Home cooks who make mash, gnocchi or baby food want boiled potato pressed into fine, dry strands, without lumps and without the glue that a blender makes. They need a hand-held potato ricer. The cook fills it with hot, salted potato, holds it over a bowl and squeezes it with both hands. A household uses it about twice a week, several fillings at a time, for ten years.

The potato should leave through the strainer and not creep back past the plunger. The mouth must be free for filling. The strainer and the vessel that holds the food must lift out for washing without tools. Everything goes into the dishwasher, so nothing may rust, stain or flake. It is kept closed in a kitchen drawer. Fingers must not be trapped at the end of the squeeze.

We expect to sell 100,000 a year at a mid-range price, which leaves €7 for the finished product at the factory gate.

| Need | Target or limit |
|---|---|
| Closed length | at most 300 mm |
| Width | at most 120 mm |
| Mass | at most 600 g |
| Volume, filled to the brim | at least 0.25 L |
| Force on the food from a 200 N squeeze | at least 600 N |
| Hardest squeeze, without lasting bend | 250 N |
| Strand thickness | 2 to 3.5 mm |
| Space between the grips at the end of the squeeze, over their outer 85 mm | at least 15 mm |
| Life | 5,000 squeezes |
| Food contact | Regulation (EC) 1935/2004 |
| Factory cost | at most €7 |

## Design

**Three times the hand's force, inside a drawer**

The brief wants 600 N on the food from 200 N at the hand, so the press needs at least 3 to 1. The strength case is 250 N.

I size the cup first. A slim one with a 70 mm bore needs 65 mm of depth for 0.25 L, and a plunger on a short lever arm can't rise that far. A bore of 83.5 mm needs only 46 mm. With a flared mouth and a rolled rim, the cup is 100 mm across, inside the 120 mm limit, and holds 0.33 L to the brim.

**Where the hinge goes**

One choice is pliers, with the hinge between cup and hand. Round this cup, in the full 300 mm, the hand's centre sits about 150 mm from the hinge and the plunger 59 mm, or 2.5 to 1. That gives 510 N, which is too little, and the hinge carries the sum of both forces.

With the hinge at the nose, beyond the cup, the whole length works as a lever and the hinge carries only the difference. The ear's radius of 7.5 mm and the rim's of 50 mm put the hinge 59 mm from the cup's axis. The plunger pin sits 58.5 mm back from the hinge and the hand's centre about 215 mm, so the ratio is 215 / 58.5 = 3.7. At 250 N the plate gets 920 N and the hinge 670 N.

**A plunger that swings**

The plunger pin moves on an arc while the bore is straight. A plunger fixed to the lever would turn 25 degrees by the time the plate is 30 mm up, and carry it 21 mm sideways into the bore's wall. I hang it on a pin instead, so that the bore guides the plate. At the same height the pin stands 11 mm off the axis, and over the plunger's 67.5 mm that is a tilt of only about 10 degrees. The plate levels out as it goes down.

The yoke is one strip, folded to an A, with two feet on the plate. Two tongues on its bridge meet the inside of the lever's back and end the swing. One stops the plunger 37 degrees from square to the lever, which aims the plate at the mouth. The flare and the plate's 5 mm edge radius do the rest.

**One metal for food and dishwasher**

Cast aluminium would be lighter, but dishwasher alkali attacks it bare, and a coating would wear where the plate rubs. Every piece is therefore bare 304 stainless steel. The temper follows the load: quarter-hard (yield 515 MPa) for frame, lever, yoke and disc, and soft for handle, cup and plate, which are formed more deeply or loaded less.

**Getting the load round the cup**

The squeeze runs from hinge to handle round an open ring, so the band's two arms work in torsion. Stress in a flat strip then goes with the inverse square of its thickness. At 2.28 mm I estimate 405 MPa at 250 N, still to be tested. At 1.9 mm it would be 1.44 times that, past yield. The thinner gauge would save about 30 g (10,000 mm² × 0.38 mm × 0.0079 g/mm³), but I keep the strength.

The band is 27 mm tall. At 26 mm the corners of its neck, where the arms meet the tabs, would reach an estimated 520 MPa, past the yield of 515. The extra millimetre brings them to about 520 × 26 / 27 = 500 MPa, for 5 g.

An investment-cast frame could have any section, but the €7 limit and 100,000 a year favour pressed strip. Fork, band, rear tabs and the lever's open stop are one blank from a progressive die. That asks for inside bends of at least one thickness, a relief between band and fork floor, and a floor that slopes 2.5 degrees so that the arms lie apart in the blank.

**Lever and handle**

The lever's greatest moment is at the plunger pin: 250 N × 156.5 mm = 39 N m. There the 1.0 mm channel is 21 mm wide and 19.5 mm deep. With the pin holes taken out, its section modulus is about 120 mm³, which gives 325 MPa. Sheet of 1.52 mm would add 41 g (10,000 mm² × 0.52 mm × 0.0079 g/mm³) and take the ricer to 634 g, past its limit. Toward the tip it flattens into a grip, and its cut edges are rounded to 0.3 mm as it is polished, which the model doesn't show.

The handle is a 1.21 mm trough. Its root is pinched to two cheeks, which slip over the frame's tabs with 0.05 mm a side and are laser welded. At the tabs' end the cheeks are 23 mm tall: 250 N × 88 mm / (2 × 1.21 × 23² / 6) is about 100 MPa.

**Cup and disc without catches**

The cup hangs by its rolled rim on the band's flat upper edge, with its wall clear, so it can't wedge. Pressing seats it, so it needs no catch. It is drawn in two steps from a blank about twice its diameter, pierced and curled.

The floor opening is 70 mm, and a loose disc lies on the ledge around it. The disc has 151 holes of 2.8 mm at 5 mm pitch. As a supported plate under 0.17 MPa, weakened by its holes (2.2 mm of web in 5), it sees about 400 MPa, so it must be quarter-hard. One compound die stroke pierces and blanks it, and a second die turns up its edge.

**Two plain pins**

The pins are the only fasteners. They are cold headed from 304 wire, 4 mm at the hinge and 5 mm at the plunger, with a hollow tail rolled over at assembly. Screws would cost more and work loose. The plunger pin bears on the yoke's cheeks with 920 / (2 × 1.52 × 5) = 61 MPa and on the lever's thinner walls with 920 / (2 × 1.0 × 5) = 92 MPa, so I leave out bushes for 5,000 squeezes. The wire is the only bought form besides sheet.

**Putting it together**

1. Weld the handle to the frame's tabs; dress, polish and passivate.
2. Spot weld the yoke's feet to the plate.
3. Pin the yoke into the lever and roll the tail, leaving play.
4. Drop the cup into the ring and the disc into the cup.
5. Set the lever between the fork's ears, push the hinge pin through and roll its tail.

**Check against the brief**

- Closed length: met, 264 mm.
- Width: met, 100 mm.
- Mass: met only at nominal gauge, 593 g against 600 g (75,000 mm³ × 0.0079 g/mm³). The thin lever makes up for the heavy frame, but sheet 1.2% too thick uses up the 7 g, so the thickness tolerance must be set to prevent that.
- Volume: met, 0.33 L.
- Force at 200 N: met, 735 N at the bottom of the stroke, where the ratio is lowest.
- 250 N without lasting bend: missed by estimate, and to be tested. Lever and disc stay below yield on these figures. The frame's neck, at about 500 MPa of 515, is too close to call: a finer calculation must confirm it, or the band must grow taller. The yoke's legs have still to be worked out. Small areas at the handle's crease and the plate's feet are estimated at 260 to 275 MPa, above soft steel's 230, and the cup's ledge relies on hardening in the draw, which is slight in a floor; unless drawn samples prove hard enough, the cup needs thicker sheet, and 0.15 mm more would add about 24 g and break the mass limit unless that is saved elsewhere. Handle and plate need a temper that yields above 275 MPa, with a trial of their forming. The model that follows doesn't have this temper yet, and that holds up its release.
- Strands: met by holes of 2.8 mm, within 2 to 3.5 mm.
- Space between grips: met, 31 mm unloaded against 15 mm, and about 20 mm at 250 N by estimate, as the frame springs.
- Life: to be tested.
- Food contact and dishwasher: to be tested; all metal is bare 304.
- Lift-out without tools, and a free mouth: met; the lever opens 196 degrees and takes the plunger outside the rim.
- Factory cost: not costed. Pressed sheet, the one-piece frame, the loose cup and the headed pins serve it.

Potato creeping back is only partly cured, so that need is missed. The gap round the level plate is 0.64 mm, but it grows with the tilt, to an estimated 3.6 mm with the plate 40 mm up. Started more than about 44 mm up against a stiff filling, the plate can bind. The cook should fill the cup two thirds, about 0.22 L. Even then the plate starts 40 mm up, so I ask the buyer: is some potato above it acceptable, or is a taller plate with a ball-shaped edge, which has still to be worked out and isn't in the model, worth its cost and perhaps a mass above 600 g?

The open stop is a plain bent lug. Whether it bears the blow of the falling lever has to be worked out, and by estimate more than about 50 N at the grip starts to bend it. Before release it needs a stiffening rib across its bend, which isn't in the model yet.

design.py (build123d, millimetres) builds the pieces and their assembly, and ends with product, the parts list, where each made piece names the folder of its shop programs. Its other words: bodies: what moves as one, the first standing still; joins: how the copies of a body hold; joints: a tree, each at 0 in the pose drawn; after: joints that move first; holds_by: the pair that keeps a setting, or hand, or load; lifted: off the floor for this move; stops: copies that meet at the end of a range; followers: pushed along until they touch; order: each copy with the way it comes from, and how far; show: about six seconds of the product at work; set: formed after fitting; comes_out: pulls right out; pushed: stays until it is moved on; yearly: how many are made in a year; spec: the ratings, loads, sizes and flows of such a product.

FILE: design.py
"""Stainless steel potato ricer: a lever drives a swinging plunger into a cup that hangs in a ring."""
from math import cos, radians, sin, sqrt, tan

from build123d import *


STEEL = "stainless steel 304"
QUARTER_HARD = "quarter-hard to ASTM A666, yield 515 MPa"  # frame, lever, yoke and disc; handle, cup and plate are soft
SHEET = 1.52
CORNER = 2.5  # of the cut outlines
UP = (Align.CENTER, Align.CENTER, Align.MIN)

# Cup
CUP_R, CUP_CORNER = 42.5, 4
FLARE_Z, FLARE_R, FLARE_ANGLE = 46, 23, 37  # the bore is straight up to the flare
CURL_R, CURL_ANGLE = 1.2, 300  # inside the rolled rim
CUP_T, OPENING_D = 0.76, 70  # the wall, and the opening in the floor
LIFT_OUT = 80  # frees cup or disc for washing

# Disc
DISC_T, DISC_HOLE, DISC_PITCH, DISC_FIELD = 1.21, 2.8, 5, 67.5  # fine round holes inside a plain border
DISC_FLAT, DISC_CORNER, DISC_H = 76, 3.6, 2.2  # its upturned edge fills the cup's corner and centres it

# Ring frame
FRAME_T = 2.28  # a heavy gauge, as the band's two arms carry the squeeze into the handle in torsion
BAND_Z0, TAPER, BAND_PLAY, BAND_BEND = 30, 8.5, 0.4, 3
# The cup hangs by its rolled rim on the band's flat upper edge, with its wall clear, so it cannot wedge.
BAND_Z1 = FLARE_Z + (FLARE_R - CURL_R) * sin(radians(FLARE_ANGLE)) - CURL_R - CUP_T
RIB_Z, RIB_R, RIB_H, RIB_ARC, RIB_BLEND = 43, 5, 1.3, 100, 2
FORK_W, FORK_Z, FORK_CORNER, FORK_ENDS = 27, 29.5, 5, (51, 67.5)
FORK_SLOPE = 2.5  # the floor rises toward the nose, so that the two arms lie apart in the blank
FORK_FLOOR = Pos(FORK_ENDS[0], 0, FORK_Z) * Rot(Y=-FORK_SLOPE)
HINGE_X, HINGE_Z, EAR_R = 59, 64.5, 7.5
NOTCH_X, NOTCH_W, NOTCH_Z, NOTCH_R = 48, 6, 37, 1.5  # relief between the band and the fork's floor
LUG_W, LUG_ROOT, LUG_L, LUG_ANGLE, LUG_BEND = 16, 1.6, 20, 100, 2.3  # the open lever's nose stops on this lug of the fork's floor
TAB_X, TAB_BEND, TAB_GAP = -68, 2.5, 0.1  # the band's ends lie face to face in the handle
TAB_RUN = 25  # the band runs straight toward them over its last degrees

# Handle. Rows: x, height and radius of the keel, flare of the walls, lean of the section.
HANDLE_T, HANDLE_ROOT, HANDLE_TIP, HANDLE_Z, HANDLE_TOP, HANDLE_SLOPE = 1.21, -55, -192, 26.7, 51.5, 7.5
NECK_PLAY, ROOT_LEAD = 0.05, 4  # on each side of the tabs; the keel reaches further in, along the cone
NECK_R = TAB_GAP / 2 + FRAME_T + NECK_PLAY + HANDLE_T
HANDLE_ROWS = [(HANDLE_ROOT + 2 * ROOT_LEAD, HANDLE_Z, NECK_R, 0, 0), (TAB_X, HANDLE_Z, NECK_R, 0, 0),
               (TAB_X - 8, HANDLE_Z, 5, 20, 0.5), (HANDLE_TIP - 6, HANDLE_Z, 17, 32, 0)]
HANDLE_END = (20, 14.5)  # half axes of the rounded tip
SHOULDER_X, SHOULDER_R, TIP_Z = -174, 30, 29  # where the edge turns down toward the tip

# Lever, measured from the hinge as it lies level. Rows: x, height and radius of the back.
LEVER_T = 1  # thin, to save mass; the inside of the back stops the yoke's tongues
LEVER_W, LEVER_L, NOSE_X, THROAT_R = 21, 256, 4, 3.5
BACK_R = LEVER_W / 2
LEVER_ROWS = [(12, 21.5, BACK_R), (-25, 17.48, BACK_R), (-60, 15.98, BACK_R), (-95, 15.48, BACK_R), (-130, 16.48, BACK_R),
              (-160, 18.48, 12), (-187, 20.48, 14.5), (-210, 21.98, 16.5), (-228, 20.98, 17.5), (-246, 16.98, 17.5), (-262, 10.98, 17.5)]
LEVER_EDGE = [(-EAR_R, 6), (-33, 0.5), (-62, -3.5), (-110, -0.5), (-150, 5), (-187, 12), (-218, 15), (-240, 14), (-260, 10)]
LEVER_END = (36, 14.5)  # half axes of the rounded tip
# The cut edges are rounded to 0.3 mm for the hand as the lever is polished; this is not drawn.
ARM, ARM_RISE = 58.5, 4  # from the hinge to the plunger pin
SHUT, LIFT, OPEN = 1, 10, 197

# Plunger, measured from its pin
REACH = HINGE_Z + ARM * sin(radians(SHUT)) + ARM_RISE - CUP_T - DISC_T  # the plate lands on the disc when the lever is shut
LEG_W, LEG_ANGLE = 14.5, 17
LEG_RIB_AT, LEG_RIB_R, LEG_RIB_H = 8.7, 6, 1.5  # below the knee, radius, height
LEG_RIB_L, LEG_RIB_FADE = 48, 1.8  # the rib fades out toward the foot
YOKE_W, YOKE_TOP, YOKE_BEND = 13, 6.3, 1.6  # cheeks and bridge inside the lever; the pin's hole lies on the flat, clear of the bend
KNEE = 6.4  # the legs spread from here, clear of the lever's edges over the whole swing
TONGUE_W, TONGUE_ENDS, TONGUE_ROOT = 5, (-12, 14), 1.5  # the bridge's two tongues end the swing on the lever's back
TONGUE_AT, TONGUE_DROP, TONGUE_BEND = 8.5, 27, 5  # the one that aims the plate is turned down, to land squarely
FOOT_Y, FOOT_CORNER = 36, 4
PLATE_T, PLATE_D, PLATE_H, PLATE_CORNER = 1.21, 82.2, 9, 5
PLATE_RIBS, PLATE_RIB_AT, PLATE_RIB_L, PLATE_RIB_R, PLATE_RIB_H = 6, 20.5, 15, 5, 2  # radial ribs
HANG, SWING = 1.6, (-32.9, 28.5)

# Pins
HINGE_PIN_D, HEAD_D, HEAD_H, HEAD_EDGE = 4, 7, 2.4, 1.2
PLUNGER_PIN_D, PIN_PLAY, END_PLAY, PIN_FILLET = 5, 0.3, 0.4, 0.2
HINGE_HOLE, PLUNGER_HOLE = HINGE_PIN_D + PIN_PLAY, PLUNGER_PIN_D + PIN_PLAY
TAIL_LIP, TAIL_WALL, TAIL_DEPTH = 1, 0.6, 0.8  # hollow tail, rolled over


def cup_wall(inset, flange=0):
    """The cup's outside, or with an inset its inside, from the axis round the rolled rim; or as drawn, with a flat flange."""
    with BuildLine() as wall:
        floor = Line((0, inset), (CUP_R - CUP_CORNER, inset))
        corner = JernArc(floor @ 1, floor % 1, CUP_CORNER - inset, 90)
        side = Line(corner @ 1, (CUP_R - inset, FLARE_Z))
        flare = JernArc(side @ 1, side % 1, FLARE_R + inset, -FLARE_ANGLE)
        curl = JernArc(flare @ 1, flare % 1, CURL_R + inset, FLARE_ANGLE - 90 if flange else -CURL_ANGLE)
        if flange:
            PolarLine(curl @ 1, flange, 0)
    return wall.wire()


def make_cup(flange=0):
    outside, inside = cup_wall(0, flange), cup_wall(CUP_T, flange)
    with BuildPart() as cup:
        with BuildSketch(Plane.XZ):
            with BuildLine():
                add([outside, inside])
                Line(outside @ 0, inside @ 0)
                Line(outside @ 1, inside @ 1)
            make_face()
        revolve(axis=Axis.Z)
        Hole(OPENING_D / 2)
    return cup.part


def dish(d, corner, inset):
    """The solid that a flat dish with an upturned edge encloses: its outside, or with an inset its inside."""
    with BuildPart() as form:
        with Locations((0, 0, inset)):
            Cylinder(d / 2 - inset, 2 * PLATE_H, align=UP)
        fillet(form.edges().sort_by(Axis.Z)[0], corner - inset)
    return form.part


def disc_form(inset):
    return dish(DISC_FLAT + 2 * DISC_CORNER, DISC_CORNER, inset)


def disc_holes():
    n = int(DISC_FIELD / DISC_PITCH)
    grid = [((i + j % 2 / 2) * DISC_PITCH, j * DISC_PITCH * sqrt(3) / 2) for j in range(-n, n) for i in range(-n, n)]
    return [p for p in grid if Vector(p).length <= (DISC_FIELD - DISC_HOLE) / 2]


def make_disc():
    with BuildPart() as disc:
        add(disc_form(0))
        add(disc_form(DISC_T), mode=Mode.SUBTRACT)
        split(bisect_by=Plane.XY.offset(DISC_H), keep=Keep.BOTTOM)
        with BuildSketch(), Locations(disc_holes()):
            Circle(DISC_HOLE / 2)
        extrude(amount=DISC_T, mode=Mode.SUBTRACT)
    return disc.part


def band_r(z, inset=0):
    """The radius of the band's outside, or with an inset its inside."""
    return CUP_R + BAND_PLAY + (z - BAND_Z0) * tan(radians(TAPER)) + (FRAME_T - inset) / cos(radians(TAPER))


def band_rib(inset):
    """A curved rod with ball ends, whose crest stands out of one side of the band."""
    r, path_r = RIB_R - inset, band_r(RIB_Z) + RIB_H - RIB_R
    ends = [Rot(Z=90 + s * RIB_ARC / 2) * Pos(path_r, 0, RIB_Z) * Rot(X=90, Z=180) for s in (-1, 1)]
    with BuildPart() as rib:
        with BuildSketch(ends[0]):
            Circle(r)
        revolve(axis=Axis.Z, revolution_arc=RIB_ARC)
        with Locations(ends):
            Sphere(r, rotation=(0, 90, 0))
    return rib.part


def frame_form(inset, ribs):
    """The solid that ring, fork and tabs enclose: their outside, or with an inset their inside."""
    low, high = FORK_Z - 5 + inset, HINGE_Z + EAR_R + 3 + inset
    r, run = band_r(high, inset), radians(TAB_RUN)
    with BuildPart() as form:
        with BuildSketch(Plane.XY.offset(high)):
            with BuildLine():
                ring = CenterArc((0, 0), r, TAB_RUN - 180, 360 - 2 * TAB_RUN)
                Polyline(ring @ 1, (-r / cos(run), 0), ring @ 0)
            make_face()
        extrude(amount=high - low, dir=(0, 0, -1), taper=TAPER)
        for length, width, bend in ((FORK_ENDS[1] + 5, FORK_W, BAND_BEND), (TAB_X - 5, TAB_GAP + 2 * FRAME_T, TAB_BEND)):
            with BuildSketch(Plane.XY.offset(low)), Locations((length / 2, 0)):
                Rectangle(abs(length) + inset, width - 2 * inset)
            extrude(amount=high - low)
            fillet(form.edges(Select.NEW).filter_by(lambda e: e.bounding_box().size.Z > 1), bend + inset)
        with BuildSketch(FORK_FLOOR * Plane.YZ.offset(-2 - inset).location):  # the fork's floor
            Rectangle(2 * FORK_W, 2 * (FORK_CORNER + 2))
            with Locations((0, inset)):
                RectangleRounded(FORK_W - 2 * inset, FORK_W, FORK_CORNER - inset, align=(Align.CENTER, Align.MIN), mode=Mode.SUBTRACT)
        extrude(amount=CUP_R, mode=Mode.SUBTRACT)
        if ribs:
            with PolarLocations(0, 2):
                add(band_rib(inset))
            fillet(form.edges(Select.NEW), RIB_BLEND + inset)
    return form.part


def handle_edge(x):
    """The point of the handle's sloping upper edge at x."""
    return x, HANDLE_TOP - (HANDLE_ROOT - x) * tan(radians(HANDLE_SLOPE))


# The frame's outline from the side, x, z and corner radius: the fork from its floor to its ear, the ear's foot, and the tab.
FORK_FRONT = [(FORK_ENDS[1], FORK_Z + FORK_CORNER + 2, CORNER), (HINGE_X + EAR_R, HINGE_Z + EAR_R, EAR_R - 0.2)]
FORK_TOP = [(HINGE_X - EAR_R, HINGE_Z + EAR_R, EAR_R - 0.2), (HINGE_X - EAR_R, BAND_Z1, NOTCH_R)]
TAB = [(HANDLE_ROOT, BAND_Z1, CORNER), (*handle_edge(TAB_X), CORNER), (TAB_X, BAND_Z0, CORNER)]
NOTCH = [(NOTCH_X - NOTCH_W / 2, BAND_Z0, NOTCH_R), (NOTCH_X, NOTCH_Z, CORNER), (FORK_ENDS[0], FORK_Z + 3.5, NOTCH_R)]


def make_ring_frame(ribs=True):
    outline = [*FORK_FRONT, *FORK_TOP, *TAB, *NOTCH, *[(x, 0, CORNER) for x in FORK_ENDS]]
    with BuildPart() as frame:
        add(frame_form(0, ribs))
        add(frame_form(FRAME_T, ribs), mode=Mode.SUBTRACT)
        with BuildSketch(Plane.XZ):
            Polygon(*[(x, z) for x, z, _ in outline], align=None)
            for x, z, r in outline:
                fillet(vertices().sort_by_distance((x, z))[0], r)
            with Locations((HINGE_X, HINGE_Z)):
                Circle(HINGE_HOLE / 2, mode=Mode.SUBTRACT)
        extrude(amount=2 * CUP_R, both=True, mode=Mode.INTERSECT)
        with BuildSketch(FORK_FLOOR * Plane.XZ.location):  # the lug
            with BuildLine():
                bend = JernArc(Line((CORNER, FRAME_T), (-LUG_ROOT, FRAME_T)) @ 1, (-1, 0), LUG_BEND, -LUG_ANGLE)
                PolarLine(bend @ 1, LUG_L, 180 - LUG_ANGLE)
                offset(amount=FRAME_T, side=Side.LEFT)
            make_face()
        extrude(amount=LUG_W / 2, both=True)
        corners = frame.edges(Select.LAST).filter_by(lambda e: e.length < FRAME_T + 0.1)
        fillet(corners.group_by(Axis.Z)[-1], CORNER)
        fillet(corners.sort_by_distance(FORK_FLOOR.position).filter_by(Axis.Z)[:2], NOTCH_R)
    return frame.part


def trough(rows, top, inset, ruled=False):
    """A solid along x, with a round keel and straight walls that rise to top."""
    sections = []
    for x, z, r, flare, lean in rows:
        a = radians(flare)
        y0, z0 = (r - inset) * cos(a), z + r - (r - inset) * sin(a)
        y1 = y0 + (top - z0) * tan(a)
        at = lambda y, h: (x - lean * (h - z), y, h)
        with BuildLine() as section:
            ThreePointArc(at(-y0, z0), at(0, z + inset), at(y0, z0))
            Polyline(at(y0, z0), at(y1, top), at(-y1, top), at(-y0, z0))
        sections.append(section.wire())
    return Solid.make_loft(sections, ruled)


def round_end(tip, half_axes):
    """The plan of a grip that ends in half an ellipse at x = tip."""
    with BuildSketch() as plan:
        with Locations((tip + half_axes[0], 0)):
            Ellipse(*half_axes)
            Rectangle(LEVER_L, 2 * half_axes[1], align=(Align.MIN, Align.CENTER))
    return plan.sketch


def handle_form(inset):
    rows = [(x - 0.3 * inset, *rest) for x, *rest in HANDLE_ROWS]  # the shift keeps the pinched cheeks one sheet thick
    return trough(rows, HANDLE_TOP + 5 + inset, inset, ruled=True)


def make_handle():
    end = HANDLE_TIP - 2
    with BuildPart() as handle:
        add(handle_form(0))
        add(handle_form(HANDLE_T), mode=Mode.SUBTRACT)
        with BuildSketch(Plane.XZ):
            Polygon(handle_edge(HANDLE_ROOT), handle_edge(SHOULDER_X), (end, TIP_Z), (end, HANDLE_Z - 1),
                    (HANDLE_ROOT + ROOT_LEAD, HANDLE_Z - 1), align=None)
            fillet(vertices().sort_by(Axis.Y)[-2], SHOULDER_R)
            fillet(vertices().sort_by(Axis.Y)[-1], CORNER)
        extrude(amount=CUP_R, both=True, mode=Mode.INTERSECT)
        extrude(round_end(HANDLE_TIP, HANDLE_END), amount=HINGE_Z, mode=Mode.INTERSECT)
    return handle.part


def lever_form(inset):
    return trough([(x, -z, r, 0, 0) for x, z, r in LEVER_ROWS], EAR_R + 5 + inset, inset).rotate(Axis.X, 180)


def make_lever():
    top = 25
    with BuildPart() as lever:
        add(lever_form(0))
        add(lever_form(LEVER_T), mode=Mode.SUBTRACT)
        with BuildSketch(Plane.XZ):
            with BuildLine():
                edge = Spline(LEVER_EDGE)
                Polyline(edge @ 1, ((edge @ 1).X, top), (NOSE_X, top), (EAR_R, 0))
                RadiusArc((EAR_R, 0), (-EAR_R, 0), EAR_R)
                Line((-EAR_R, 0), edge @ 0)
            make_face()
            fillet(vertices().sort_by_distance(edge @ 0)[0], THROAT_R)
        extrude(amount=LEVER_W, both=True, mode=Mode.INTERSECT)
        extrude(round_end(-LEVER_L, LEVER_END), amount=top, both=True, mode=Mode.INTERSECT)

        with BuildSketch(Plane.XZ):
            Circle(HINGE_HOLE / 2)
            with Locations((-ARM, ARM_RISE)):
                Circle(PLUNGER_HOLE / 2)
        extrude(amount=LEVER_W, both=True, mode=Mode.SUBTRACT)
    return lever.part


def capsule(length, r):
    """A rod along x with ball ends, whose crest makes a pressed rib."""
    with BuildPart() as rod:
        with BuildSketch():
            SlotCenterToCenter(length, 2 * r)
            split(bisect_by=Plane.XZ)
        revolve(axis=Axis.X)
    return rod.part


def plate_form(inset):
    """The solid that the plate encloses, with its ribs pressed up from below."""
    with BuildPart() as form:
        add(dish(PLATE_D, PLATE_CORNER, inset))
        with Locations((0, 0, PLATE_RIB_H - PLATE_RIB_R)), PolarLocations(PLATE_RIB_AT, PLATE_RIBS):
            add(capsule(PLATE_RIB_L, PLATE_RIB_R + inset), mode=Mode.SUBTRACT)
        fillet(form.edges(Select.NEW), 3 * PLATE_T - inset)
    return form.part


def make_plate():
    with BuildPart() as plate:
        add(plate_form(0))
        add(plate_form(PLATE_T), mode=Mode.SUBTRACT)
        split(bisect_by=Plane.XY.offset(PLATE_H), keep=Keep.BOTTOM)
    return plate.part


def yoke_form(inset):
    """The solid that bridge, cheeks, legs and feet enclose, with a rib on each leg."""
    foot = PLATE_T + SHEET - REACH
    side = [(YOKE_W / 2, YOKE_TOP), (YOKE_W / 2, -KNEE), (YOKE_W / 2 - (foot + KNEE) * tan(radians(LEG_ANGLE)), foot),
            (FOOT_Y + 15, foot), (FOOT_Y + 15, foot - 20)]
    leg = Pos(0, *side[1]) * Rot(X=LEG_ANGLE - 90)
    rib = leg * Pos(0, LEG_RIB_AT, LEG_RIB_H - LEG_RIB_R) * Rot(X=-LEG_RIB_FADE) * Pos(Y=LEG_RIB_L / 2) * Rot(Z=90)
    with BuildPart() as form:
        with BuildSketch(Plane.YZ):
            Polygon(*side[::-1], *[(-y, z) for y, z in side], align=None)
            fillet([vertices().sort_by_distance((s * y, z))[0] for y, z in side[1:3] for s in (1, -1)], YOKE_BEND)
            offset(amount=-inset)
        extrude(amount=LEG_W + 2, both=True)
        split(bisect_by=Plane((TONGUE_AT, 0, YOKE_TOP)).rotated((0, TONGUE_DROP, 0)).offset(-inset), keep=Keep.BOTTOM)
        fillet(form.edges().filter_by(Axis.Y).group_by(Axis.Z)[-1].sort_by(Axis.X)[-1], TONGUE_BEND - inset)
        fillet(form.edges().filter_by(Axis.X).group_by(Axis.Z)[-1], YOKE_BEND + SHEET - inset)
        with Locations(rib, Rot(Z=180) * rib):
            add(capsule(LEG_RIB_L, LEG_RIB_R - inset))
    return form.part


def make_yoke():
    with BuildPart() as yoke:
        add(yoke_form(0))
        add(yoke_form(SHEET), mode=Mode.SUBTRACT)
        with BuildSketch(Plane.XY.offset(YOKE_TOP)):
            RectangleRounded(LEG_W, 2 * FOOT_Y, FOOT_CORNER)
            with Locations((sum(TONGUE_ENDS) / 2, 0)):
                SlotOverall(TONGUE_ENDS[1] - TONGUE_ENDS[0], TONGUE_W)
            fillet(vertices().sort_by_distance((0, 0, 0))[:4], TONGUE_ROOT)
        extrude(amount=-YOKE_TOP - REACH, mode=Mode.INTERSECT)
        with Locations(Plane.XZ):
            Hole(PLUNGER_HOLE / 2)
    return yoke.part


def make_pin(d, grip, tail=0):
    """A pin through grip, with its tail rolled over; or as headed, with a straight hollow tail of that length."""
    r, bore, end = d / 2, d / 2 - TAIL_WALL, -grip - END_PLAY
    with BuildPart() as pin:
        with BuildSketch(Plane.XZ):
            with BuildLine():
                Polyline((bore, end), (bore, end + TAIL_DEPTH), (0, end + TAIL_DEPTH), (0, HEAD_H), (HEAD_D / 2, HEAD_H),
                         (HEAD_D / 2, 0), (r, 0), (r, end))
                if tail:
                    Polyline((r, end), (r, end - tail), (bore, end - tail), (bore, end))
                else:
                    Line((r, end), (r + TAIL_LIP, end))
                    TangentArc((r + TAIL_LIP, end), (bore, end), tangent=(0, -1))
            make_face()
            fillet(vertices().sort_by_distance((HEAD_D / 2, HEAD_H))[0], HEAD_EDGE)
            fillet(vertices().sort_by_distance((r, 0))[0], PIN_FILLET)
        revolve(axis=Axis.Z)
    return pin.part


def make_hinge_pin():
    return make_pin(HINGE_PIN_D, FORK_W)


def make_plunger_pin():
    return make_pin(PLUNGER_PIN_D, LEVER_W)


LEVER_AT = Pos(HINGE_X, 0, HINGE_Z) * Rot(Y=LIFT)
PIVOT = (LEVER_AT * Pos(-ARM, 0, ARM_RISE)).position
PLUNGER_AT = Pos(PIVOT) * Rot(Y=HANG)

if __name__ == "__main__":
    assembly = Compound(children=[
        Location() * make_ring_frame(),  # Ring frame-1
        Location() * make_handle(),  # Handle-1
        Location() * make_cup(),  # Cup-1
        Pos(0, 0, CUP_T) * make_disc(),  # Disc-1
        LEVER_AT * make_lever(),  # Lever-1
        PLUNGER_AT * make_yoke(),  # Yoke-1
        PLUNGER_AT * Pos(0, 0, -REACH) * make_plate(),  # Plate-1
        Pos(HINGE_X, -(FORK_W + END_PLAY) / 2, HINGE_Z) * Rot(X=90) * make_hinge_pin(),  # Hinge pin-1
        Pos(PIVOT) * Pos(Y=-(LEVER_W + END_PLAY) / 2) * Rot(X=90) * make_plunger_pin(),  # Plunger pin-1
    ])

PLAIN, POLISHED = "stainless steel", "polished stainless steel"
product = {
    "name": "Potato ricer",
    "yearly": 100000,
    "pieces": {
        "Ring frame": {"folder": "ring_frame", "material": STEEL, "temper": QUARTER_HARD, "finish": POLISHED},
        "Handle": {"folder": "handle", "material": STEEL, "finish": POLISHED},
        "Cup": {"folder": "cup", "material": STEEL, "finish": "brushed stainless steel"},
        "Disc": {"folder": "disc", "material": STEEL, "temper": QUARTER_HARD, "finish": PLAIN},
        "Lever": {"folder": "lever", "material": STEEL, "temper": QUARTER_HARD, "finish": POLISHED},
        "Yoke": {"folder": "yoke", "material": STEEL, "temper": QUARTER_HARD, "finish": PLAIN},
        "Plate": {"folder": "plate", "material": STEEL, "finish": PLAIN},
        "Hinge pin": {"folder": "hinge_pin", "material": STEEL, "finish": POLISHED, "set": True},
        "Plunger pin": {"folder": "plunger_pin", "material": STEEL, "finish": POLISHED, "set": True},
    },
    "bodies": {"frame": ["Ring frame-1", "Handle-1", "Hinge pin-1"], "lever": ["Lever-1", "Plunger pin-1"], "plunger": ["Yoke-1", "Plate-1"],
               "cup": ["Cup-1"], "disc": ["Disc-1"]},
    "joins": [
        ["Handle-1", "Ring frame-1", "weld"],  # a narrow laser seam through each cheek into its tab, and round the lap to seal it
        ["Yoke-1", "Plate-1", "weld"],  # a 5 mm spot weld in the middle of each foot
        ["Hinge pin-1", "Ring frame-1", "stake"],  # captive by head and rolled tail, but free to turn
        ["Plunger pin-1", "Lever-1", "stake"],  # likewise free to turn
    ],

    "joints": [
        {"name": "lever", "type": "hinge", "on": "frame", "moves": "lever", "at": [HINGE_X, 0, HINGE_Z], "axis": [0, 1, 0],
         "range": [SHUT - LIFT, OPEN - LIFT], "holds_by": "posed", "lifted": True},  # falls shut; opens fully only in the hand
        {"name": "swing", "type": "hinge", "on": "lever", "moves": "plunger", "at": PIVOT, "axis": [0, -1, 0], "range": SWING, "holds_by": "hand"},
        {"name": "cup", "type": "slide", "on": "frame", "moves": "cup", "at": [0, 0, 0], "axis": [0, 0, 1], "range": [0, LIFT_OUT],
         "comes_out": True, "holds_by": "hand", "after": {"lever": OPEN - LIFT}},
        {"name": "disc", "type": "slide", "on": "cup", "moves": "disc", "at": [0, 0, CUP_T], "axis": [0, 0, 1], "range": [0, LIFT_OUT],
         "comes_out": True, "holds_by": "hand", "after": {"lever": OPEN - LIFT}},
    ],
    # The bore steers the plate; above the rim the plunger hangs by its weight until it meets its stop
    "followers": [{"joint": "swing", "between": ["Plate-1", "Cup-1"], "pushed": True}],

    "stops": [
        {"joint": "lever", "at": SHUT - LIFT, "between": ["Plate-1", "Disc-1"]},
        {"joint": "lever", "at": OPEN - LIFT, "between": ["Lever-1", "Ring frame-1"]},  # the nose on the lug, clear of the cup
        {"joint": "swing", "at": SWING[0], "between": ["Yoke-1", "Lever-1"]},
        {"joint": "swing", "at": SWING[1], "between": ["Yoke-1", "Lever-1"]},  # aims the plate into the cup's mouth
        {"joint": "cup", "at": 0, "between": ["Cup-1", "Ring frame-1"]},
        {"joint": "disc", "at": 0, "between": ["Disc-1", "Cup-1"]},
    ],
    "order": [
        {"put": ["Ring frame-1"]},
        {"put": ["Handle-1"], "from": [-1, 0, 0], "travel": 25},
        {"put": ["Cup-1"], "from": [0, 0, 1], "travel": LIFT_OUT},
        {"put": ["Disc-1"], "from": [0, 0, 1], "travel": LIFT_OUT},
        {"group": "plunger", "steps": [{"put": ["Plate-1"]}, {"put": ["Yoke-1"], "from": [0, 0, 1], "travel": 20}]},
        {"group": "press", "steps": [
            {"put": ["@plunger"]},
            {"put": ["Lever-1"], "from": [0, 0, 1], "travel": 30},
            {"put": ["Plunger pin-1"], "from": [0, -1, 0], "travel": 35}]},
        {"put": ["@press"], "from": [0, 0, 1], "travel": 70},
        {"put": ["Hinge pin-1"], "from": [0, -1, 0], "travel": 40},
    ],
    "show": [{"move": {"lever": 100}, "seconds": 2}, {"move": {"lever": 40}, "seconds": 1.2},
             {"move": {"lever": SHUT - LIFT}, "seconds": 2}, {"move": {"lever": 0}, "seconds": 0.8}],
    "spec": {"size": [260, 100, None], "grams": 593, "loads": [{"joint": "lever", "newtons": 250}]},
}
